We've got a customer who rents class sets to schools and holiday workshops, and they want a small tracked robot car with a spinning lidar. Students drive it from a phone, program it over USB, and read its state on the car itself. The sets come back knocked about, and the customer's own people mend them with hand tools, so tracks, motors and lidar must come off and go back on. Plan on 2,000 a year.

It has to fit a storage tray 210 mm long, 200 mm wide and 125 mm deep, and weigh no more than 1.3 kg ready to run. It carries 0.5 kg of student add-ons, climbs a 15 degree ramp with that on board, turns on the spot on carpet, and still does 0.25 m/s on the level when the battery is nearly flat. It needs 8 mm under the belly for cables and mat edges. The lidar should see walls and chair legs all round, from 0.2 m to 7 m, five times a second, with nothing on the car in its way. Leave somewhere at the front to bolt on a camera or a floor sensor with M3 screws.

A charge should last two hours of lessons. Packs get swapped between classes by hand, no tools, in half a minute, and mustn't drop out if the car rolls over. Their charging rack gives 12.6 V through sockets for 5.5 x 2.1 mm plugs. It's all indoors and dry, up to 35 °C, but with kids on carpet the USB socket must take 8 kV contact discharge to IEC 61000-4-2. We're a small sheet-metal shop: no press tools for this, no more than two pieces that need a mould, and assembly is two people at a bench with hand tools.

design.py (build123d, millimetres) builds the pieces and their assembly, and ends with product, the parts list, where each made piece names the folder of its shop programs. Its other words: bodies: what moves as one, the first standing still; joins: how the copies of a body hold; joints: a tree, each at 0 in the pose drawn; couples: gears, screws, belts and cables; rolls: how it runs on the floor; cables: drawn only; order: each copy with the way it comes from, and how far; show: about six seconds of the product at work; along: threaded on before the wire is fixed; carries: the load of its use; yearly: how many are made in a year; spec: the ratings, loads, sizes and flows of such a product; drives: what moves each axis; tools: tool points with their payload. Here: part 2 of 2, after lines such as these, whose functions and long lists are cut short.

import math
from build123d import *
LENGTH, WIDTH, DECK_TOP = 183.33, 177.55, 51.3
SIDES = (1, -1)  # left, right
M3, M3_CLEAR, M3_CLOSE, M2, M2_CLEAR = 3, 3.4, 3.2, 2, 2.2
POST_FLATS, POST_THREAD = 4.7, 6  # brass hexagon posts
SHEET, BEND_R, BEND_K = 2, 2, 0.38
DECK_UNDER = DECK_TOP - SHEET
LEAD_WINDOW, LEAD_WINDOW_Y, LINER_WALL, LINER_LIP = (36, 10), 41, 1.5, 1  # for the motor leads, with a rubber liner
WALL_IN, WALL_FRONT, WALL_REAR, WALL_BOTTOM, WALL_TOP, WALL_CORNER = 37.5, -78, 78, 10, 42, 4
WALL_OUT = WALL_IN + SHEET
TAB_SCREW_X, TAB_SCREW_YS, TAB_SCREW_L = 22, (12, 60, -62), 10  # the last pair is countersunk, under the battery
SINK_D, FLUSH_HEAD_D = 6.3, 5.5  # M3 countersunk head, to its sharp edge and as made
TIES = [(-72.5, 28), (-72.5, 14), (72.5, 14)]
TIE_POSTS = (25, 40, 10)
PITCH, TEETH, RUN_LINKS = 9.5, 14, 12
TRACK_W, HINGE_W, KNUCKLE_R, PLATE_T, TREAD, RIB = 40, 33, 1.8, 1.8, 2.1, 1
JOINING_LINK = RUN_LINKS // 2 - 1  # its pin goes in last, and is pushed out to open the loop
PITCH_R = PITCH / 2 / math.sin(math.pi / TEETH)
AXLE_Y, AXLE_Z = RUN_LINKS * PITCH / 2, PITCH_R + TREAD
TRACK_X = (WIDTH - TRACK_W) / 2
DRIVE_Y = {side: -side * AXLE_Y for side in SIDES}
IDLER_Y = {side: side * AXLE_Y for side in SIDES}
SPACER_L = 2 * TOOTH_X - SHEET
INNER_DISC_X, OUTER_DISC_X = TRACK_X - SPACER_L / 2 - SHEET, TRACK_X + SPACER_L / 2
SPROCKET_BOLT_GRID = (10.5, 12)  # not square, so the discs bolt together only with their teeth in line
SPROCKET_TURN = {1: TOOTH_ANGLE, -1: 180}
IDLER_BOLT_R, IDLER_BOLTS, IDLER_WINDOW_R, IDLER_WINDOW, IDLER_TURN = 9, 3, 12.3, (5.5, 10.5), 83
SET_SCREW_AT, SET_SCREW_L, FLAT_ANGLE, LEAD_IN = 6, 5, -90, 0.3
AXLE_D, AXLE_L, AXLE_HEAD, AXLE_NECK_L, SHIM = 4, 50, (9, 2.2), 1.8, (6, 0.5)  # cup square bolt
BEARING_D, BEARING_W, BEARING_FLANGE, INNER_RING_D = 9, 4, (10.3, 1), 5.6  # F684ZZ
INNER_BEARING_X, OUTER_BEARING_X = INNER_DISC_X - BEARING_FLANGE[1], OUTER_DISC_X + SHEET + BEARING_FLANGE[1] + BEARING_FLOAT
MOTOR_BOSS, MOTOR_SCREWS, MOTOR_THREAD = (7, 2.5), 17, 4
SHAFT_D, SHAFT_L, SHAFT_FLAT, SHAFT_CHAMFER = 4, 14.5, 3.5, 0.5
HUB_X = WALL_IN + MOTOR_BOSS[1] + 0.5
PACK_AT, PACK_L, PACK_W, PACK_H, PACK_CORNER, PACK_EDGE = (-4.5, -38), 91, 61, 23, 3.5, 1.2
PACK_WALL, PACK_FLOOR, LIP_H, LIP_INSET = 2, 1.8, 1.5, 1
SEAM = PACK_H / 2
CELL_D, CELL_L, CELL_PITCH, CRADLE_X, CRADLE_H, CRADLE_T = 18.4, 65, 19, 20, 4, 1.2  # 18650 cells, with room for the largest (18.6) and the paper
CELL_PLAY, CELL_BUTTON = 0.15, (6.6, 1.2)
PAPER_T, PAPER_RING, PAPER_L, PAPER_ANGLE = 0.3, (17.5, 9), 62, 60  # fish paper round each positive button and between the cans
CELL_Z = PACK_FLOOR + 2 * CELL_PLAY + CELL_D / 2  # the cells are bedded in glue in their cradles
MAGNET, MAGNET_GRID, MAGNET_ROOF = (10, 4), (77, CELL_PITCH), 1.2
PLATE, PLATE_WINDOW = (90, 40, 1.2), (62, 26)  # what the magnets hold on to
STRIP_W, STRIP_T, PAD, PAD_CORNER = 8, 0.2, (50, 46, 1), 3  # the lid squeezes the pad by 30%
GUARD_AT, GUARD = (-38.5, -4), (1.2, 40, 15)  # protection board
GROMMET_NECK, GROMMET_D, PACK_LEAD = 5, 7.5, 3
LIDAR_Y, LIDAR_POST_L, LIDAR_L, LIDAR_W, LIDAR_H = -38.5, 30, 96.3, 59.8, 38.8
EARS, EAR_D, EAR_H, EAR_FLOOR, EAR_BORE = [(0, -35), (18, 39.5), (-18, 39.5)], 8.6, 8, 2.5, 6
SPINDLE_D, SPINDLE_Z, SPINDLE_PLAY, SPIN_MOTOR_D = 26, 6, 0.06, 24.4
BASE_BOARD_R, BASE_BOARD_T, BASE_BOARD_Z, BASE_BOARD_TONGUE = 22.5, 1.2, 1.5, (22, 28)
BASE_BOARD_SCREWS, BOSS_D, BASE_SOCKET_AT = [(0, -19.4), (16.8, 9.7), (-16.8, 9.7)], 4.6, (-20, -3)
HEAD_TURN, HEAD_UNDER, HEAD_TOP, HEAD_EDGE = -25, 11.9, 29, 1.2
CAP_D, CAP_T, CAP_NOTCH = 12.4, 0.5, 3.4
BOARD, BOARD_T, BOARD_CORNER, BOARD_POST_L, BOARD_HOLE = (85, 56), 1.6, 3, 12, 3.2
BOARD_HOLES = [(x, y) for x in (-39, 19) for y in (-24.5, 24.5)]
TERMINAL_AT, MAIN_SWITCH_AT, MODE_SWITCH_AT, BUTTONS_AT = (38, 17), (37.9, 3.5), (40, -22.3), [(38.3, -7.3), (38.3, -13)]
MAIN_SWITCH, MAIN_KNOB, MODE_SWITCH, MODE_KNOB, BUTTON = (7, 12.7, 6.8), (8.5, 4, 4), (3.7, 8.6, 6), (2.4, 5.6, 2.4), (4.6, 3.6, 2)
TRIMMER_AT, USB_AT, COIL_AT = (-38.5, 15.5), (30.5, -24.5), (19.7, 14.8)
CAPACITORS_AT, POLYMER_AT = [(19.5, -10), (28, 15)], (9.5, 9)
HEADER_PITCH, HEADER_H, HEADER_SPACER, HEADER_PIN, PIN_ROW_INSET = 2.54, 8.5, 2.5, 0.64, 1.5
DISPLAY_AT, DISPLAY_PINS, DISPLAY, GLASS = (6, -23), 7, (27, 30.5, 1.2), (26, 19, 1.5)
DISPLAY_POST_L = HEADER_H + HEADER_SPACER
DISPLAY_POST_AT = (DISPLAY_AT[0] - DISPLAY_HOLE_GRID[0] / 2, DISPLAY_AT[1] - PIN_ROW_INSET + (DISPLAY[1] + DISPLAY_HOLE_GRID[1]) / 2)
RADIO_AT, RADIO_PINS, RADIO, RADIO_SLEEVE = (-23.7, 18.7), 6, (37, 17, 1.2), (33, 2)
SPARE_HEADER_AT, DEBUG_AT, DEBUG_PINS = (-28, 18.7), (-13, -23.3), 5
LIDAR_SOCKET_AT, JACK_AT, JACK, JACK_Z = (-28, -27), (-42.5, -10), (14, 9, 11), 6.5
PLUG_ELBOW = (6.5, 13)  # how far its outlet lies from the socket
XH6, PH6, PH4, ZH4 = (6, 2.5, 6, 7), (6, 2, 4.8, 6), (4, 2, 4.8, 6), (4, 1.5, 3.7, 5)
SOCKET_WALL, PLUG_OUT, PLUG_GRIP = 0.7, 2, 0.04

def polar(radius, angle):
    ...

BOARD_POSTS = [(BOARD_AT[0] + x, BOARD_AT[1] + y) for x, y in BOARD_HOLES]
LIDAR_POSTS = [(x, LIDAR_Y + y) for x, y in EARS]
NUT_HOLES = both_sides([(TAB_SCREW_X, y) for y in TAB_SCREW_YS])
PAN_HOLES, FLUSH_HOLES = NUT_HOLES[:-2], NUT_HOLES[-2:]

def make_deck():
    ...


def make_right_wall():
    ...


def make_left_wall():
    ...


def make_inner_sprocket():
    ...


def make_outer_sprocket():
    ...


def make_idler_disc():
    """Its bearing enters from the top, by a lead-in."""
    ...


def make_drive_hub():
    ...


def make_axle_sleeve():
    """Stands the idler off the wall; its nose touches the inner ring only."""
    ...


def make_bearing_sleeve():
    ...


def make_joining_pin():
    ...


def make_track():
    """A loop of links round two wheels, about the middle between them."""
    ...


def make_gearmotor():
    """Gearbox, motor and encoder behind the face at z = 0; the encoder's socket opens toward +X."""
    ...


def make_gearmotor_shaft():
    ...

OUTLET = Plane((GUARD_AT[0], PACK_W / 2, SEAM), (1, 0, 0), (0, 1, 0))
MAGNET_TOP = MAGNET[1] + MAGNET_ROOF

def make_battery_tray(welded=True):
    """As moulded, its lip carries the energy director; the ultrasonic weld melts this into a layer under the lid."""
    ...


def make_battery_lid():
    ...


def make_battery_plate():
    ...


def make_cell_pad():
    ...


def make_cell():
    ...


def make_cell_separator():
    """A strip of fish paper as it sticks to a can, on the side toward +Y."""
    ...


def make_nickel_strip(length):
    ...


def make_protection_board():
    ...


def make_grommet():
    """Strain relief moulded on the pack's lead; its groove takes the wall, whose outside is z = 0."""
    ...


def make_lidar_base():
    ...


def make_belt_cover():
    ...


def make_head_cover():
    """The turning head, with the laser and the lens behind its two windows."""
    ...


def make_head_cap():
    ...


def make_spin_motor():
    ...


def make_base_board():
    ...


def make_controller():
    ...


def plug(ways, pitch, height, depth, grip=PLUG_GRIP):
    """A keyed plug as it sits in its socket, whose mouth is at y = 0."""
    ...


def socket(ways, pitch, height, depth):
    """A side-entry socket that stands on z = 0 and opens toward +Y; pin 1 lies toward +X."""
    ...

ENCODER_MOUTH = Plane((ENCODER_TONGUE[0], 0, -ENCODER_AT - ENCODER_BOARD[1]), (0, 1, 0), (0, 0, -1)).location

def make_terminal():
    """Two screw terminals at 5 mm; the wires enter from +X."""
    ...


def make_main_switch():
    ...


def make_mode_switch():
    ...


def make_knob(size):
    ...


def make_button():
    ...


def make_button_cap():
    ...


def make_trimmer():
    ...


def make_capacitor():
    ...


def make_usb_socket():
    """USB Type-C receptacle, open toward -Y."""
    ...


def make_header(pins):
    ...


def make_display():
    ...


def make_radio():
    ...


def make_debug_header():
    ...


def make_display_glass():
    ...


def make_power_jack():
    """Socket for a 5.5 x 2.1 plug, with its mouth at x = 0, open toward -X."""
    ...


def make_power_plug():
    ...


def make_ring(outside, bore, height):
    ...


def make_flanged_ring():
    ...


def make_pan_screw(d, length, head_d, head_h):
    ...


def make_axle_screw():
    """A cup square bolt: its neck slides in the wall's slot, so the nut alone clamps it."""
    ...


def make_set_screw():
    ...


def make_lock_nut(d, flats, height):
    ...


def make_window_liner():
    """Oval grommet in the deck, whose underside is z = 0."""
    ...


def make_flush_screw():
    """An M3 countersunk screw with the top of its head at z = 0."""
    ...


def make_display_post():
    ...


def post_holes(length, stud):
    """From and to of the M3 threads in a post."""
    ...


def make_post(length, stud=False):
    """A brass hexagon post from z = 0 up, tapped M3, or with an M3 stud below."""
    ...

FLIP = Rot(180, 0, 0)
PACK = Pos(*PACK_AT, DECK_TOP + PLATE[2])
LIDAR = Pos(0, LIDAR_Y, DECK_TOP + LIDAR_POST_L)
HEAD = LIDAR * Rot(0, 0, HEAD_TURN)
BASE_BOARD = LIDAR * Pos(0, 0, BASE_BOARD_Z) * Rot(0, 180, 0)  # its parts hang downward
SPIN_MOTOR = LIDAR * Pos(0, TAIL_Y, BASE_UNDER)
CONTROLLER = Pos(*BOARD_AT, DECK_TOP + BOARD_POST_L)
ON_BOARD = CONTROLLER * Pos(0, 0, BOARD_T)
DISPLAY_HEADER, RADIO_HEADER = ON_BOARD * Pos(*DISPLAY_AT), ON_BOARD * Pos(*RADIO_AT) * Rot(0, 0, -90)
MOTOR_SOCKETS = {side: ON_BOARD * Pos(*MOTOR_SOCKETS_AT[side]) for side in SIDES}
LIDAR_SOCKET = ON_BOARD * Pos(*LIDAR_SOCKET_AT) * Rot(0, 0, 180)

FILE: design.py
BASE_SOCKET = BASE_BOARD * Pos(-BASE_SOCKET_AT[0], BASE_SOCKET_AT[1], BASE_BOARD_T) * Rot(0, 0, -90)
POWER_PLUG = ON_BOARD * Pos(*JACK_AT, JACK_Z)
CELLS = [PACK * Pos(-way * CELL_L / 2, k * CELL_PITCH, CELL_Z) * Rot(0, way * 90, 0) for k, way in ((-1, 1), (0, -1), (1, 1))]
STRIP_X = (CELL_L + STRIP_T) / 2
STRIPS = [(STRIP_X, -CELL_PITCH / 2), (-STRIP_X, CELL_PITCH / 2)]
END_TABS = [(-STRIP_X, -CELL_PITCH), (STRIP_X, CELL_PITCH)]


def outward(side, x, y, z=AXLE_Z, turn=0):
    """A place x from the middle on that side, with its Z pointing away from the robot."""
    return Plane((side * x, y, z), (0, 1, 0), (side, 0, 0)).location * Rot(0, 0, turn)


def sprocket(side, x):
    return outward(side, x, DRIVE_Y[side], turn=SPROCKET_TURN[side])


def idler(side, x):
    return outward(side, x, IDLER_Y[side], turn=IDLER_TURN)


SPROCKET_BOLT_RING = GridLocations(*SPROCKET_BOLT_GRID, 2, 2).locations
IDLER_BOLT_RING = [Pos(*polar(IDLER_BOLT_R, k * 360 / IDLER_BOLTS)) for k in range(IDLER_BOLTS)]
GEARMOTORS = {side: outward(side, WALL_IN, DRIVE_Y[side], turn=0 if side > 0 else 180) for side in SIDES}  # both sockets face the middle
ENCODER_PLUGS = {side: GEARMOTORS[side] * ENCODER_MOUTH for side in SIDES}
SET_SCREW = Rot(0, 0, FLAT_ANGLE) * Pos(SHAFT_FLAT - SHAFT_D / 2 + SET_SCREW_L, 0, SET_SCREW_AT) * Rot(0, 90, 0)

if __name__ == "__main__":
    screw = make_pan_screw(M3, 6, 5.6, 2.4)
    motor_screw, display_screw = make_pan_screw(M3, 5, 5.6, 2.4), make_pan_screw(M2, 5, 4, 1.6)
    deck_screw, flush_screw, tab_nut = make_pan_screw(M3, TAB_SCREW_L, 5.6, 2.4), make_flush_screw(), make_lock_nut(M3, 5.5, 4)
    track, gearmotor, shaft, hub, set_screw = make_track(), make_gearmotor(), make_gearmotor_shaft(), make_drive_hub(), make_set_screw()
    inner_sprocket, outer_sprocket, idler_disc = make_inner_sprocket(), make_outer_sprocket(), make_idler_disc()
    sprocket_spacer, idler_spacer, lidar_post, board_post = make_post(SPACER_L, True), make_post(SPACER_L), make_post(LIDAR_POST_L), make_post(BOARD_POST_L)
    tie_posts = [make_post(length, stud) for length, stud in zip(TIE_POSTS, (False, True, True))]
    inner_ring, outer_ring = make_ring(INNER_RING_D, AXLE_D, BEARING_W), make_flanged_ring()
    axle_screw, axle_sleeve, bearing_sleeve, lock_nut = make_axle_screw(), make_axle_sleeve(), make_bearing_sleeve(), make_lock_nut(AXLE_D, 7, 5)
    joining_pin, shim, magnet, cell = make_joining_pin(), make_ring(SHIM[0], 4.1, SHIM[1]), make_ring(MAGNET[0], 0, MAGNET[1]), make_cell()
    cell_ring, cell_separator = make_ring(*PAPER_RING, PAPER_T), make_cell_separator()
    strip, end_tab = make_nickel_strip(CELL_PITCH + STRIP_W), make_nickel_strip(STRIP_W)
    motor_socket, motor_plug, encoder_plug, capacitor = socket(*XH6), plug(*XH6), plug(*PH6), make_capacitor()
    button, button_cap, radio_header = make_button(), make_button_cap(), make_header(RADIO_PINS)
    bearings = [place for side in SIDES for place in (idler(side, INNER_BEARING_X), idler(side, OUTER_BEARING_X) * FLIP)]

    assembly = Compound(children=[
        Pos(0, 0, DECK_UNDER) * make_deck(),  # Deck-1
        Plane((WALL_OUT, 0, 0), (0, -1, 0), (-1, 0, 0)).location * make_left_wall(),  # Left wall-1
        Plane((-WALL_OUT, 0, 0), (0, 1, 0), (1, 0, 0)).location * make_right_wall(),  # Right wall-1
        *[Pos(x, y, DECK_TOP) * deck_screw for x, y in PAN_HOLES],  # Deck screw
        *[Pos(x, y, DECK_TOP) * flush_screw for x, y in FLUSH_HOLES],  # Flush screw
        *[Pos(x, y, DECK_UNDER - SHEET) * FLIP * tab_nut for x, y in NUT_HOLES],  # Tab nut
        Pos(0, LEAD_WINDOW_Y, DECK_UNDER) * make_window_liner(),  # Lead grommet-1
        *[outward(1, TIE_POSTS[0] - WALL_IN, y, z, 30) * FLIP * tie_posts[0] for y, z in TIES],  # Tie post 25
        *[outward(1, TIE_POSTS[0] - WALL_IN, y, z, 30) * tie_posts[1] for y, z in TIES],  # Tie post 40
        *[outward(1, WALL_IN - TIE_POSTS[2], y, z, 10) * tie_posts[2] for y, z in TIES],  # Tie post 10
        *[outward(side, WALL_OUT, y, z) * screw for side in SIDES for y, z in TIES],  # Tie screw
        *[GEARMOTORS[side] * gearmotor for side in SIDES],  # Gearmotor
        *[sprocket(side, WALL_IN) * Rot(0, 0, FLAT_ANGLE) * shaft for side in SIDES],  # Gearmotor shaft
        *[outward(side, WALL_OUT, DRIVE_Y[side] + way * MOTOR_SCREWS / 2) * motor_screw for side in SIDES for way in SIDES],  # Motor screw
        *[sprocket(side, HUB_X) * hub for side in SIDES],  # Drive hub
        *[sprocket(side, HUB_X) * SET_SCREW * set_screw for side in SIDES],  # Set screw
        *[sprocket(side, INNER_DISC_X) * inner_sprocket for side in SIDES],  # Inner sprocket
        *[sprocket(side, INNER_DISC_X + SHEET) * bolt * sprocket_spacer for side in SIDES for bolt in SPROCKET_BOLT_RING],  # Sprocket spacer
        *[sprocket(side, OUTER_DISC_X) * outer_sprocket for side in SIDES],  # Outer sprocket
        *[sprocket(side, OUTER_DISC_X + SHEET) * bolt * screw for side in SIDES for bolt in SPROCKET_BOLT_RING],  # Sprocket screw
        *[idler(side, x) * turn * idler_disc for side in SIDES for x, turn in ((INNER_DISC_X + SHEET, FLIP), (OUTER_DISC_X, Rot()))],  # Idler disc
        *[idler(side, INNER_DISC_X + SHEET) * bolt * idler_spacer for side in SIDES for bolt in IDLER_BOLT_RING],  # Idler spacer
        *[idler(side, x) * bolt * turn * screw for side in SIDES for x, turn in ((INNER_DISC_X, FLIP), (OUTER_DISC_X + SHEET, Rot())) for bolt in IDLER_BOLT_RING],  # Idler screw
        *[place * outer_ring for place in bearings],  # Idler bearing outer
        *[place * inner_ring for place in bearings],  # Idler bearing inner
        *[outward(side, WALL_IN, IDLER_Y[side]) * FLIP * axle_screw for side in SIDES],  # Axle screw
        *[idler(side, WALL_OUT) * axle_sleeve for side in SIDES],  # Axle sleeve
        *[idler(side, INNER_BEARING_X + BEARING_W) * bearing_sleeve for side in SIDES],  # Bearing sleeve
        *[idler(side, OUTER_BEARING_X) * shim for side in SIDES],  # Axle shim
        *[idler(side, OUTER_BEARING_X + SHIM[1]) * lock_nut for side in SIDES],  # Axle nut
        *[Pos(side * TRACK_X, 0, AXLE_Z) * track for side in SIDES],  # Track
        *[outward(side, TRACK_X + HINGE_W / 2, (JOINING_LINK + 1) * PITCH - AXLE_Y, AXLE_Z + PITCH_R) * joining_pin for side in SIDES],  # Joining pin

        Pos(*PACK_AT, DECK_TOP) * make_battery_plate(),  # Battery plate-1
        PACK * make_battery_tray(),  # Battery tray-1
        PACK * make_battery_lid(),  # Battery lid-1
        *[PACK * place * magnet for place in GridLocations(*MAGNET_GRID, 2, 2).locations],  # Magnet
        *[place * cell for place in CELLS],  # Cell
        *[place * Pos(0, 0, CELL_L - CELL_BUTTON[1]) * cell_ring for place in CELLS],  # Cell ring
        *[place * Rot(0, 0, turn) * cell_separator for place, turn in ((CELLS[0], 0), (CELLS[2], 180))],  # Cell separator
        *[PACK * Pos(x, y, CELL_Z) * strip for x, y in STRIPS],  # Nickel strip
        *[PACK * Pos(x, y, CELL_Z) * end_tab for x, y in END_TABS],  # Nickel tab
        PACK * Pos(*GUARD_AT, MAGNET_TOP) * make_protection_board(),  # Protection board-1
        PACK * Pos(0, 0, PACK_H - PACK_FLOOR - PAD[2]) * make_cell_pad(),  # Cell pad-1
        PACK * OUTLET.location * make_grommet(),  # Grommet-1

        *[Pos(x, y, DECK_TOP) * lidar_post for x, y in LIDAR_POSTS],  # Lidar post
        *[Pos(x, y, DECK_TOP) * board_post for x, y in BOARD_POSTS],  # Board post
        *[Pos(x, y, DECK_UNDER) * FLIP * screw for x, y in LIDAR_POSTS + BOARD_POSTS],  # Post screw
        *[LIDAR * Pos(x, y, EAR_FLOOR) * screw for x, y in EARS],  # Lidar screw
        LIDAR * make_lidar_base(),  # Lidar base-1
        LIDAR * make_belt_cover(),  # Belt cover-1
        SPIN_MOTOR * make_spin_motor(),  # Spin motor-1
        BASE_BOARD * make_base_board(),  # Lidar base board-1
        BASE_SOCKET * socket(*ZH4),  # Base socket-1
        BASE_SOCKET * plug(*ZH4),  # Base plug-1
        HEAD * make_head_cover(),  # Head cover-1
        HEAD * Pos(0, 0, HEAD_TOP - CAP_T) * make_head_cap(),  # Head cap-1

        CONTROLLER * make_controller(),  # Controller-1
        *[ON_BOARD * Pos(x, y) * screw for x, y in BOARD_HOLES],  # Board screw
        ON_BOARD * Pos(*TERMINAL_AT) * make_terminal(),  # Screw terminal-1
        ON_BOARD * Pos(*MAIN_SWITCH_AT) * make_main_switch(),  # Main switch-1
        ON_BOARD * Pos(*MAIN_SWITCH_AT) * Pos((MAIN_SWITCH[0] + MAIN_KNOB[0]) / 2 - 2, -MAIN_KNOB[1] / 2, (MAIN_SWITCH[2] - MAIN_KNOB[2]) / 2) * make_knob(MAIN_KNOB),  # Main switch slider-1
        ON_BOARD * Pos(*MODE_SWITCH_AT) * make_mode_switch(),  # Motor switch-1
        ON_BOARD * Pos(*MODE_SWITCH_AT) * Pos(0, -1, MODE_SWITCH[2] - 1) * make_knob(MODE_KNOB),  # Motor switch slider-1
        *[ON_BOARD * Pos(x, y) * button for x, y in BUTTONS_AT],  # Button
        *[ON_BOARD * Pos(x, y, BUTTON[2]) * button_cap for x, y in BUTTONS_AT],  # Button plunger
        *[ON_BOARD * Pos(x, y) * capacitor for x, y in CAPACITORS_AT],  # Capacitor
        ON_BOARD * Pos(*POLYMER_AT) * capacitor,  # Polymer capacitor-1
        ON_BOARD * Pos(*TRIMMER_AT) * make_trimmer(),  # Trimmer-1
        ON_BOARD * Pos(*USB_AT) * make_usb_socket(),  # USB socket-1
        DISPLAY_HEADER * make_header(DISPLAY_PINS),  # Display header-1
        DISPLAY_HEADER * Pos(0, 0, HEADER_H) * make_display(),  # Display-1
        ON_BOARD * Pos(*DISPLAY_POST_AT) * make_display_post(),  # Display post-1
        *[place * display_screw for place in (CONTROLLER * Pos(*DISPLAY_POST_AT) * FLIP, ON_BOARD * Pos(*DISPLAY_POST_AT, DISPLAY_POST_L + DISPLAY[2]))],  # Display screw
        DISPLAY_HEADER * Pos(0, DISPLAY[1] / 2 - 0.5, HEADER_H + HEADER_SPACER + DISPLAY[2]) * make_display_glass(),  # Display glass-1
        *[ON_BOARD * Pos(x, y) * Rot(0, 0, -90) * radio_header for x, y in (RADIO_AT, SPARE_HEADER_AT)],  # Radio header
        RADIO_HEADER * Pos(0, 0, HEADER_H) * make_radio(),  # Radio-1
        ON_BOARD * Pos(*DEBUG_AT) * make_debug_header(),  # Debug header-1
        *[MOTOR_SOCKETS[side] * motor_socket for side in SIDES],  # Motor socket
        *[MOTOR_SOCKETS[side] * motor_plug for side in SIDES],  # Motor plug
        *[ENCODER_PLUGS[side] * encoder_plug for side in SIDES],  # Encoder plug
        LIDAR_SOCKET * socket(*PH4),  # Lidar socket-1
        LIDAR_SOCKET * plug(*PH4),  # Lidar plug-1
        ON_BOARD * Pos(*JACK_AT) * make_power_jack(),  # Power jack-1
        POWER_PLUG * make_power_plug(),  # Power plug-1
    ])


def copies(name, *numbers):
    return [f"{name}-{n}" for n in numbers]


def made(folder, material, finish, **more):
    return {"folder": folder, "material": material, "finish": finish, **more}


def bought(name, material, finish, grams, **more):
    return {"bought": name, "material": material, "finish": finish, "grams": grams, **more}


def thread(male, d, pitch, start, end):
    return {"male": male, "d": d, "pitch": pitch, "from": list(start), "to": list(end)}


def brass_post(length, stud=False):
    threads = [thread(False, M3, 0.5, (0, 0, a), (0, 0, b)) for a, b in post_holes(length, stud)] + [thread(True, M3, 0.5, (0, 0, 0), (0, 0, -POST_THREAD))] * stud
    return {"bought": f"hexagon standoff M3 x {length:g}, {'male-female' if stud else 'female-female'}", "material": "brass C360", "finish": "brass", "threads": threads}


def put(names, way, travel=40):
    return {"put": [names] if isinstance(names, str) else names, "from": list(way), "travel": travel}


def group(name, first, *steps):
    return {"group": name, "steps": [{"put": [first] if isinstance(first, str) else first}, *steps]}


def point(place, *at):
    return list((place * Pos(*at)).position)


def way(place, *along):
    return list((place * Pos(*along)).position - place.position)


def cable(d, finish, body, place, *stations):
    """A cable through stations (point, direction), which are given in the coordinates of a place."""
    return {"d": d, "finish": finish, "through": [[body, point(place, *at), way(place, *along)] for at, along in stations]}


def motor_wire(side, k):
    """Wire k + 1 of a motor lead. Both leads are alike, with pin 1 to pin 1: out of the rear plug, under the board, through the deck,
    and with a quarter twist to the encoder. A station is the lead's middle, its heading, and the step from wire to wire toward pin 1."""
    x0, y0, z0 = point(MOTOR_SOCKETS[side], 0, PLUG_OUT, XH6[2] / 2)
    x1, y1, z1 = point(ENCODER_PLUGS[side], 0, PLUG_OUT, PH6[2] / 2)
    wide, upright, inward = way(MOTOR_SOCKETS[side], XH6[1], 0, 0), way(ENCODER_PLUGS[side], PH6[1], 0, 0), way(ENCODER_PLUGS[side], *FRONT)
    flat, x = (PH6[1], 0, 0), side * LEAD_WINDOW[0] / 4
    slanted = (Vector(flat) + Vector(upright)).normalized() * PH6[1]
    low, loop = DECK_TOP + 6.5, (z0 - DECK_TOP - 6.5) / 2
    stations = [((x0, y0, z0), REAR, wide), ((x0, y0 + loop, z0 - loop), BELOW, wide), ((x0, y0, low), FRONT, wide), ((x, LEAD_WINDOW_Y + 8, low), FRONT, flat),
                ((x, LEAD_WINDOW_Y, DECK_UNDER + 1), BELOW, flat), ((x, LEAD_WINDOW_Y - 8, WALL_TOP), FRONT, flat)]
    if side > 0:  # forward over the other lead
        stations += [((x, 10, WALL_TOP), FRONT, flat), ((x1 / 2, -10, z1 + 10), (-1, -1, -0.5), slanted), ((x1, y1 + 6, z1), FRONT, upright)]
    else:  # down, and round to the rear motor
        stations += [((x, 20, z1 + 8), (0, -1, -0.6), slanted), (((x + x1) / 2, 5, z1), LEFT, upright), ((x1, y1 - 14, z1), REAR, upright)]
    stations.append(((x1, y1, z1), inward, upright))
    return cable(1, "white plastic", "chassis", Pos(), *((Vector(at) + Vector(step) * ((XH6[0] - 1) / 2 - k), along) for at, along, step in stations))


def sense_wire(x, y, pad_y):
    """From a nickel strip to the protection board; from the far end it lies in the valley between two cells."""
    z, top, board_x = CELL_Z + STRIP_W / 2, CELL_Z + 7.25, GUARD_AT[0] + GUARD[0] / 2
    valley = math.copysign(CELL_PITCH / 2, y)
    if x < 0:
        return cable(1, "black plastic", "chassis", PACK, ((x - STRIP_T / 2, y, z - 1), RIGHT), ((board_x, pad_y, z - 1), RIGHT))
    return cable(1, "red plastic", "chassis", PACK, ((x + 0.6, y, z - 1), ABOVE), ((x - 3.5, (y + valley) / 2 if y == valley else valley + 1, top + 0.5), RIGHT), ((x - 12, valley, top), RIGHT), ((-x, valley, top - 1), RIGHT), ((board_x, valley, top - 1), RIGHT))


ABOVE, BELOW, LEFT, RIGHT, FRONT, REAR = (0, 0, 1), (0, 0, -1), (1, 0, 0), (-1, 0, 0), (0, -1, 0), (0, 1, 0)
SIDE_NAMES = {1: "left", -1: "right"}
ALUMINIUM, BLACK = "aluminium 5052-H32", "#1c1c1e plastic"
GEARMOTOR = "DC gear motor 25GA-370, 12 V, 45:1, 200 rpm, 0.09 N m, stall 0.4 N m at 1.2 A, with 13-pulse Hall sensors"
LD14 = "lidar module LD14 with its motor, 5 V, 1.3 W, 6 scans a second, range 0.15 to 8 m"
LIDAR_PARTS = ["Lidar base-1", "Belt cover-1", "Spin motor-1", "Lidar base board-1", "Base socket-1", "Head cover-1", "Head cap-1"]
FLANGED_BEARING, MAIN, MODE = "flanged ball bearing F684ZZ 4x9x4", "slide switch SPDT, angled, 30 V 3 A", "slide switch SPDT, 30 V 0.5 A"
TACTILE, OLED = "tactile switch 12 V 50 mA", "OLED display module 0.96 inch, 128 x 64, 3.3 V"
ON_CONTROLLER = ["Screw terminal-1", "Main switch-1", "Motor switch-1", "Button-1", "Button-2", "Capacitor-1", "Capacitor-2", "Polymer capacitor-1", "Trimmer-1", "USB socket-1",
                 "Display header-1", "Radio header-1", "Radio header-2", "Debug header-1", "Motor socket-1", "Motor socket-2", "Lidar socket-1", "Power jack-1"]


def each(name, side, count):
    """The copies of a piece on one side, where each side has count."""
    first = 1 if side > 0 else count + 1
    return copies(name, *range(first, first + count))


def wheel_bodies(side):
    name = SIDE_NAMES[side]
    return {
        f"{name} sprocket": [c for piece, count in (("Gearmotor shaft", 1), ("Drive hub", 1), ("Set screw", 1), ("Inner sprocket", 1), ("Outer sprocket", 1), ("Sprocket spacer", 4), ("Sprocket screw", 4)) for c in each(piece, side, count)],
        f"{name} idler": [c for piece, count in (("Idler disc", 2), ("Idler spacer", 3), ("Idler screw", 6), ("Idler bearing outer", 2)) for c in each(piece, side, count)],
    }


def wall_steps(side):
    name, n = SIDE_NAMES[side], 1 if side > 0 else 2
    return [
        put(f"{name.title()} wall-1", BELOW, 60), put(copies("Deck screw", n, n + 2) + copies("Flush screw", n), ABOVE),
        put(copies("Tab nut", n, n + 2, n + 4), BELOW, 50),
    ]


def idler_steps(side):
    """The axle goes in before the motor opposite it, and pilots the sleeves and bearings."""
    name, out, inside, n = SIDE_NAMES[side], (side, 0, 0), (-side, 0, 0), 1 if side > 0 else 2
    discs, outer, inner, screws = (each(piece, side, count) for piece, count in (("Idler disc", 2), ("Idler bearing outer", 2), ("Idler bearing inner", 2), ("Idler screw", 6)))
    return [
        group(f"{name} idler", discs[0], put(each("Idler spacer", side, 3), out), put(screws[:3], inside), put(discs[1], out), put(screws[3:], out)),
        put(f"Axle screw-{n}", inside, 55), put(f"Axle sleeve-{n}", out, 60), put([outer[0], inner[0]], out), put(f"@{name} idler", out, 60),
        put(f"Bearing sleeve-{n}", out), put([outer[1], inner[1]], out), put(f"Axle shim-{n}", out), put(f"Axle nut-{n}", out),
    ]


def drive_steps(side):
    name, out, n = SIDE_NAMES[side], (side, 0, 0), 1 if side > 0 else 2
    return [
        put(copies("Gearmotor", n) + copies("Gearmotor shaft", n), BELOW), put(each("Motor screw", side, 2), out), put(f"Encoder plug-{n}", (0, side, 0), 10),
        group(f"{name} sprocket", f"Drive hub-{n}", put(f"Inner sprocket-{n}", out), put(each("Sprocket spacer", side, 4), out), put(f"Outer sprocket-{n}", out), put(each("Sprocket screw", side, 4), out)),
        put(f"@{name} sprocket", out), put(f"Set screw-{n}", way(sprocket(side, 0) * SET_SCREW, *ABOVE), 30),
        # The open track is fed round the wheels and pinned; then the idler is drawn out until the slack is just gone, and its nut tightened
        {"put": [f"Track-{n}"], "in_place": "wound"}, put(f"Joining pin-{n}", out),
    ]


def tie_steps(n):
    return [group(f"tie {n}", f"Tie post 25-{n}", put(f"Tie post 40-{n}", LEFT), put(f"Tie post 10-{n}", LEFT)), put(f"@tie {n}", BELOW), put(f"Tie screw-{n}", LEFT), put(f"Tie screw-{n + 3}", RIGHT)]


product = {
    "name": "Tracked lidar robot car",
    "yearly": 2000,
    "pieces": {
        "Deck": made("deck", ALUMINIUM, "aluminium"),
        "Left wall": made("left_wall", ALUMINIUM, "aluminium"),
        "Right wall": made("right_wall", ALUMINIUM, "aluminium"),
        "Inner sprocket": made("inner_sprocket", ALUMINIUM, "aluminium"),
        "Outer sprocket": made("outer_sprocket", ALUMINIUM, "aluminium"),
        "Idler disc": made("idler_disc", ALUMINIUM, "aluminium"),
        "Drive hub": made("drive_hub", "aluminium 6061-T6", "aluminium"),
        "Axle sleeve": made("axle_sleeve", "aluminium 6061-T6", "aluminium"),
        "Bearing sleeve": made("bearing_sleeve", "aluminium 6061-T6", "aluminium"),
        "Battery plate": made("battery_plate", "steel DC01", "zinc steel"),
        "Battery tray": made("battery_tray", "ABS V0", BLACK, set=True),
        "Battery lid": made("battery_lid", "ABS V0", BLACK),
        "Cell pad": made("cell_pad", "foam", "dark grey plastic"),
        "Controller": made("controller", "FR4", BLACK),

        "Track": bought("plastic link track chain on steel pins, open length, 361 mm long, 40 wide, pitch 9.5, with bevelled guide horns", "acetal (POM)", "#161617 plastic", 58),
        "Joining pin": bought("track pin 1.5 x 33 with one head, knurled under it", "steel", "steel", 0.5),
        "Gearmotor": bought(GEARMOTOR, "steel", "zinc steel", 92, threads=[thread(False, M3, 0.5, (way * MOTOR_SCREWS / 2, 0, 0), (way * MOTOR_SCREWS / 2, 0, -MOTOR_THREAD)) for way in SIDES]),
        "Gearmotor shaft": bought(GEARMOTOR, "steel", "steel", 2),
        "Idler bearing outer": bought(FLANGED_BEARING, "steel", "steel", 0.8),
        "Idler bearing inner": bought(FLANGED_BEARING, "steel", "steel", 0.3),
        "Tie post 25": brass_post(TIE_POSTS[0]),
        "Tie post 40": brass_post(TIE_POSTS[1], True),
        "Tie post 10": brass_post(TIE_POSTS[2], True),
        "Sprocket spacer": brass_post(SPACER_L, True),
        "Idler spacer": brass_post(SPACER_L),
        "Lidar post": brass_post(LIDAR_POST_L),
        "Board post": brass_post(BOARD_POST_L),
        **{name: {"bought": "ISO7045 M3x6"} for name in ("Tie screw", "Sprocket screw", "Idler screw", "Post screw", "Lidar screw", "Board screw")},
        "Display post": {"bought": f"hexagon standoff M2 x {DISPLAY_POST_L:g}, female-female", "material": "brass C360", "finish": "brass", "threads": [thread(False, M2, 0.4, (0, 0, 0), (0, 0, DISPLAY_POST_L))]},
        "Display screw": {"bought": "ISO7045 M2x5"},
        "Deck screw": {"bought": "ISO7045 M3x10"},
        "Flush screw": bought("countersunk screw M3 x 10, cross recess", "steel", "zinc steel", 0.6, threads=[thread(True, M3, 0.5, (0, 0, -(SINK_D - M3) / 2), (0, 0, -TAB_SCREW_L))]),
        "Tab nut": {"bought": "ISO10511 M3"},
        "Lead grommet": bought("oval rubber grommet for a 36 x 10 hole in 2 mm sheet", "rubber", "black rubber", 0.9),
        "Motor screw": {"bought": "ISO7045 M3x5"},
        "Set screw": {"bought": "ISO4026 M3x5"},
        "Axle screw": bought("cup square bolt M4 x 50, short neck", "steel", "zinc steel", 5.2, threads=[thread(True, AXLE_D, 0.7, (0, 0, -AXLE_L / 2), (0, 0, -AXLE_L))]),
        "Axle shim": bought("shim washer 4 x 6 x 0.5", "steel", "steel", 0.06),
        "Axle nut": {"bought": "ISO10511 M4"},

        "Magnet": {"bought": "MAGNET 10x4"},
        "Cell": bought("lithium-ion cell 18650 in a steel can, 3.7 V, 2550 mAh", "steel DC01", "green paint", 45),  # the green is a shrink sleeve
        "Cell ring": bought("self-adhesive fish paper insulating ring for 18650, 17.5 x 9 x 0.3", "card", "#4f7a68 plastic", 0.06),
        "Cell separator": bought("self-adhesive fish paper insulating strip 62 x 10 x 0.3", "card", "#4f7a68 plastic", 0.2),
        "Nickel strip": bought("nickel-plated steel strip 8 x 0.2 x 27", "steel DC01", "steel", 0.33),
        "Nickel tab": bought("nickel-plated steel strip 8 x 0.2 x 8", "steel DC01", "steel", 0.1),
        "Protection board": bought("lithium protection board BMS 3S 12.6 V 5 A with thermistor", "FR4", "green plastic", 3),
        "Grommet": bought("strain relief grommet for 3 mm cable", "rubber", "black rubber", 0.3),

        "Lidar base": bought(LD14, "ABS", BLACK, 45),
        "Head cover": bought(LD14, "ABS", BLACK, 53),
        "Belt cover": bought(LD14, "ABS", BLACK, 2),
        "Spin motor": bought(LD14, "steel", "zinc steel", 22),
        "Lidar base board": bought(LD14, "FR4", "green plastic", 8),
        "Base socket": bought(LD14, "PA6", "white plastic", 0.2),
        "Head cap": bought(LD14, "PC", "#d8452f plastic", 0.1),
        "Base plug": bought("JST ZH plug 4-way", "PA6", "white plastic", 0.1),

        "Screw terminal": bought("screw terminal block 2-way, 5 mm, 10 A", "PA6", "#2f7fd6 plastic", 1.6),
        "Main switch": bought(MAIN, "steel", "steel", 1.6),
        "Main switch slider": bought(MAIN, "PA6", BLACK, 0.2),
        "Motor switch": bought(MODE, "PA6", BLACK, 0.4),
        "Motor switch slider": bought(MODE, "PA6", "#d8382c plastic", 0.1),
        "Button": bought(TACTILE, "steel", "steel", 0.1),
        "Button plunger": bought(TACTILE, "PA6", "#3f78d8 plastic", 0.02),
        "Capacitor": bought("electrolytic capacitor 100 uF 25 V, 6.3 x 7.7", "aluminium", "aluminium", 0.4),
        "Polymer capacitor": bought("polymer capacitor 220 uF 16 V, ESR 30 mOhm, 6.3 x 7.7", "aluminium", "aluminium", 0.4),
        "Trimmer": bought("trimmer potentiometer 10 k, side adjust", "PA6", "#4a86e0 plastic", 0.5),
        "USB socket": bought("USB Type-C socket 16-pin", "steel", "steel", 0.6),
        "Display header": bought("socket header 7-way, 2.54 mm", "PA6", BLACK, 0.6),
        "Radio header": bought("socket header 6-way, 2.54 mm", "PA6", BLACK, 0.5),
        "Debug header": bought("pin header 2 x 5, 2.54 mm", "PA6", BLACK, 0.6),
        "Display": bought(OLED, "FR4", "#2a5fa8 plastic", 2.5),
        "Display glass": bought(OLED, "glass", "#4d4744 plastic", 1.6),
        "Radio": bought("Bluetooth serial module, 5 V, in shrink sleeve", "FR4", "#86b9d6 plastic", 3.2),
        "Motor socket": bought("JST XH socket 6-way, side entry, 3 A", "PA6", "white plastic", 0.7),
        "Motor plug": bought("JST XH plug 6-way, 3 A", "PA6", "white plastic", 0.4),
        "Encoder plug": bought("JST PH plug 6-way, 2 A", "PA6", "white plastic", 0.25),
        "Lidar socket": bought("JST PH socket 4-way, side entry", "PA6", "white plastic", 0.3),
        "Lidar plug": bought("JST PH plug 4-way", "PA6", "white plastic", 0.2),
        "Power jack": bought("DC power jack 5.5 x 2.1, 3 A, board mount", "PA6", BLACK, 1.5),
        "Power plug": bought("DC power plug 5.5 x 2.1, angled, 3 A", "PVC", BLACK, 3),
    },
    "bodies": {
        "chassis": ["Deck-1"],
        **wheel_bodies(1),
        **wheel_bodies(-1),
        "lidar head": ["Head cover-1", "Head cap-1"],
    },

    # The set screws and the M3 screws that clamp metal without a lock nut go in with thread locker. The three lidar screws don't, since it cracks ABS:
    # they have a dry nylon patch and are turned 0.09 N m past its drag, which puts 150 N and 15 MPa on each ear
    "joins": [
        *[[f"Joining pin-{n}", f"Track-{n}", "press"] for n in (1, 2)],
        ["Battery plate-1", "Deck-1", "glue"],  # double-sided tape
        *[[f"Magnet-{n}", other, how] for n in (1, 2, 3, 4) for other, how in (("Battery tray-1", "glue"), ("Battery plate-1", "magnet"))],
        ["Battery lid-1", "Battery tray-1", "weld"],  # by ultrasound
        ["Cell pad-1", "Battery lid-1", "glue"],
        ["Protection board-1", "Battery tray-1", "glue"],
        *[[f"Cell-{n}", "Battery tray-1", "glue"] for n in (1, 2, 3)],
        *[[f"Cell ring-{n}", f"Cell-{n}", "glue"] for n in (1, 2, 3)],
        *[[f"Cell separator-{n}", f"Cell-{cell}", "glue"] for n, cell in ((1, 1), (2, 3))],
        # The strips are spot-welded to the cans
        *[[strip, f"Cell-{n}", "weld"] for strip, cells in (("Nickel strip-1", (1, 2)), ("Nickel strip-2", (2, 3)), ("Nickel tab-1", (1,)), ("Nickel tab-2", (3,))) for n in cells],
        *[[name, "Controller-1", "solder"] for name in ON_CONTROLLER],
        # Plugs and modules are held by sprung contacts and detents, and pull out by hand
        *[[a, b, "press"] for a, b in (("Display-1", "Display header-1"), ("Radio-1", "Radio header-1"), ("Base plug-1", "Base socket-1"), ("Lidar plug-1", "Lidar socket-1"), ("Power plug-1", "Power jack-1"))],
        *[[f"{a}-{n}", f"{b}-{n}", "press"] for a, b in (("Motor plug", "Motor socket"), ("Encoder plug", "Gearmotor")) for n in (1, 2)],
    ],
    "joints": [
        *[{"name": f"{name} drive", "type": "hinge", "on": "chassis", "moves": f"{name} sprocket", "at": [side * WALL_IN, DRIVE_Y[side], AXLE_Z], "axis": LEFT} for side, name in SIDE_NAMES.items()],
        # An idler's axle also slides 4.5 mm each way in its slot and is clamped by its nut; it stands as set
        *[{"name": f"{name} idler", "type": "hinge", "on": "chassis", "moves": f"{name} idler", "at": [side * TRACK_X, IDLER_Y[side], AXLE_Z], "axis": LEFT} for side, name in SIDE_NAMES.items()],
        {"name": "scan", "type": "hinge", "on": "chassis", "moves": "lidar head", "at": point(LIDAR, 0, 0, SPINDLE_Z), "axis": BELOW},
    ],
    "couples": [
        *[{"follows": f"{name} idler", "drive": f"{name} drive", "between": [disc, *each(toothed, side, 1)], "belt": each("Track", side, 1)[0]}
          for side, name in SIDE_NAMES.items() for disc, toothed in zip(each("Idler disc", side, 2), ("Inner sprocket", "Outer sprocket"))],
    ],
    "drives": [
        *[{"joint": f"{name} drive", "by": each("Gearmotor", side, 1) + each("Gearmotor shaft", side, 1), "rated": 0.09, "peak": 0.4, "speed": 1200} for side, name in SIDE_NAMES.items()],
        {"joint": "scan", "by": ["Lidar base-1", "Head cover-1"], "rated": 0.002, "peak": 0.008, "speed": 2160},
    ],
    "tools": [{"on": "Deck-1", "at": [0, 0, DECK_TOP], "payload_kg": 0.5}],
    "rolls": {"along": FRONT, "wheels": [["left drive", "Outer sprocket-1"], ["right drive", "Outer sprocket-2"]]},

    # Rails and what they feed
    # 12 V (9 to 12.6), 3 A: three cells -> protection board, 5 A -> pack lead -> power jack -> Schottky diode -> fuse, 3 A -> main switch -> suppressor diode.
    #   The screw terminal is a second inlet with a diode of its own: the pack doesn't reach it, it can't charge the pack, and swapped wires do no harm.
    #   Left and right gearmotor, 1.2 A at stall: bridges A and B of the DRV8848 (2 A peak, limited to 1.3 A) -> a resettable fuse each, which holds 0.35 A
    #   and opens in a jam -> wires 1 and 6 of each motor lead. The motor switch puts the bridges to sleep.
    # 5 V, 1 A: step-down converter from 12 V. Lidar with its motor, 0.24 A, by the four-core lead, which brings its serial data back; radio by its header.
    # 3.3 V, 0.2 A: regulator, fed through a diode each by the 5 V rail and by USB, which reaches nothing else. Microcontroller, USB bridge, display,
    #   and both encoders by wires 2 to 5 of the motor leads, to timers 3 and 4. Programs load by USB, whose data lines pass a TVS array at the socket, or by the debug header.
    # The main switch cuts all drives, with USB plugged in too; there are no brakes, and the bridges short the windings to stop.
    "cables": [
        *[motor_wire(side, k) for side in SIDES for k in range(XH6[0])],
        {"d": PACK_LEAD, "finish": "black rubber", "through": [
            ["chassis", point(PACK, GUARD_AT[0], GUARD_AT[1] + GUARD[1] / 2, SEAM), REAR], ["chassis", point(PACK, GUARD_AT[0], PACK_W / 2 + 5, SEAM), REAR],
            ["chassis", point(PACK, GUARD_AT[0] - 7, PACK_W / 2 + 23, SEAM + 3), (0, 1, 0.3)], ["chassis", point(POWER_PLUG, -PLUG_ELBOW[0], -PLUG_ELBOW[1], 0), REAR]]},
        {"d": 2.4, "finish": "black rubber", "through": [
            ["chassis", point(BASE_SOCKET, 0, PLUG_OUT, ZH4[2] / 2), RIGHT], ["chassis", point(BASE_SOCKET, -11, PLUG_OUT + 11, ZH4[2] / 2), REAR],
            ["chassis", point(BASE_SOCKET, -34, PLUG_OUT + 11, ZH4[2] / 2), REAR], ["chassis", point(LIDAR_SOCKET, 0, PLUG_OUT, PH4[2] / 2), REAR]]},
        *[sense_wire(x, y, y) for x, y in STRIPS + END_TABS],
    ],
    "order": [
        {"put": ["Deck-1"]},
        put("Battery plate-1", ABOVE), put("Lead grommet-1", ABOVE),
        put(copies("Lidar post", 1, 2, 3) + copies("Board post", 1, 2, 3, 4), ABOVE),
        put(copies("Post screw", *range(1, 8)), BELOW),
        *wall_steps(1), *wall_steps(-1),
        *tie_steps(1), *tie_steps(2), *tie_steps(3),
        *idler_steps(1), *idler_steps(-1), *drive_steps(1), *drive_steps(-1),

        # The pack is built and welded by a battery maker
        group("front cell", "Cell-1", put("Cell separator-1", REAR)), group("rear cell", "Cell-3", put("Cell separator-2", FRONT)),
        group("cells", "Cell-2", put("@front cell", FRONT), put("@rear cell", REAR),
              put(copies("Cell ring", 1, 3), LEFT), put("Cell ring-2", RIGHT), put(["Nickel strip-1", "Nickel tab-2"], LEFT), put(["Nickel strip-2", "Nickel tab-1"], RIGHT)),
        group("lid", "Battery lid-1", put("Cell pad-1", BELOW)),
        group("pack", "Battery tray-1", put(copies("Magnet", 1, 2, 3, 4), BELOW), put("@cells", ABOVE), put("Protection board-1", ABOVE), put("Grommet-1", ABOVE), put("@lid", ABOVE)),

        group("controller", "Controller-1",
              put([c for c in ON_CONTROLLER if not c.startswith(("Main switch", "Motor switch", "Button"))], ABOVE),
              put(["Main switch-1", "Main switch slider-1"], ABOVE), put(["Motor switch-1", "Motor switch slider-1"], ABOVE),
              *[put([f"Button-{n}", f"Button plunger-{n}"], ABOVE) for n in (1, 2)], put("Display post-1", ABOVE), put("Display screw-1", BELOW)),
        put("@controller", ABOVE), put(copies("Board screw", 1, 2, 3, 4), ABOVE),
        put(["Display-1", "Display glass-1"], ABOVE), put("Display screw-2", ABOVE), put("Radio-1", ABOVE),
        put(copies("Motor plug", 1, 2), REAR), put("Lidar plug-1", FRONT, 10),

        group("lidar", LIDAR_PARTS, put("Base plug-1", RIGHT)),
        put("@lidar", ABOVE), put(copies("Lidar screw", 1, 2, 3), ABOVE),
        {"put": ["@pack"], "path": [[0, 0, PLATE[2]], [-110, 0, 0]]}, put("Power plug-1", RIGHT),
    ],
    "show": [
        {"move": {"scan": 540}, "seconds": 1, "steady": True},
        {"move": {"roll": 250, "scan": 1620}, "seconds": 2, "steady": True},
        {"move": {"left drive": 360, "right drive": -360, "scan": 2430}, "seconds": 1.5, "steady": True},
        {"move": {"roll": 0, "scan": 3240}, "seconds": 1.5, "steady": True},
    ],
    "carries": [{"on": ["Deck-1"], "newtons": 5}],
    "spec": {"size": [WIDTH, LENGTH, None], "grams": 1050, "volts": 12},
}
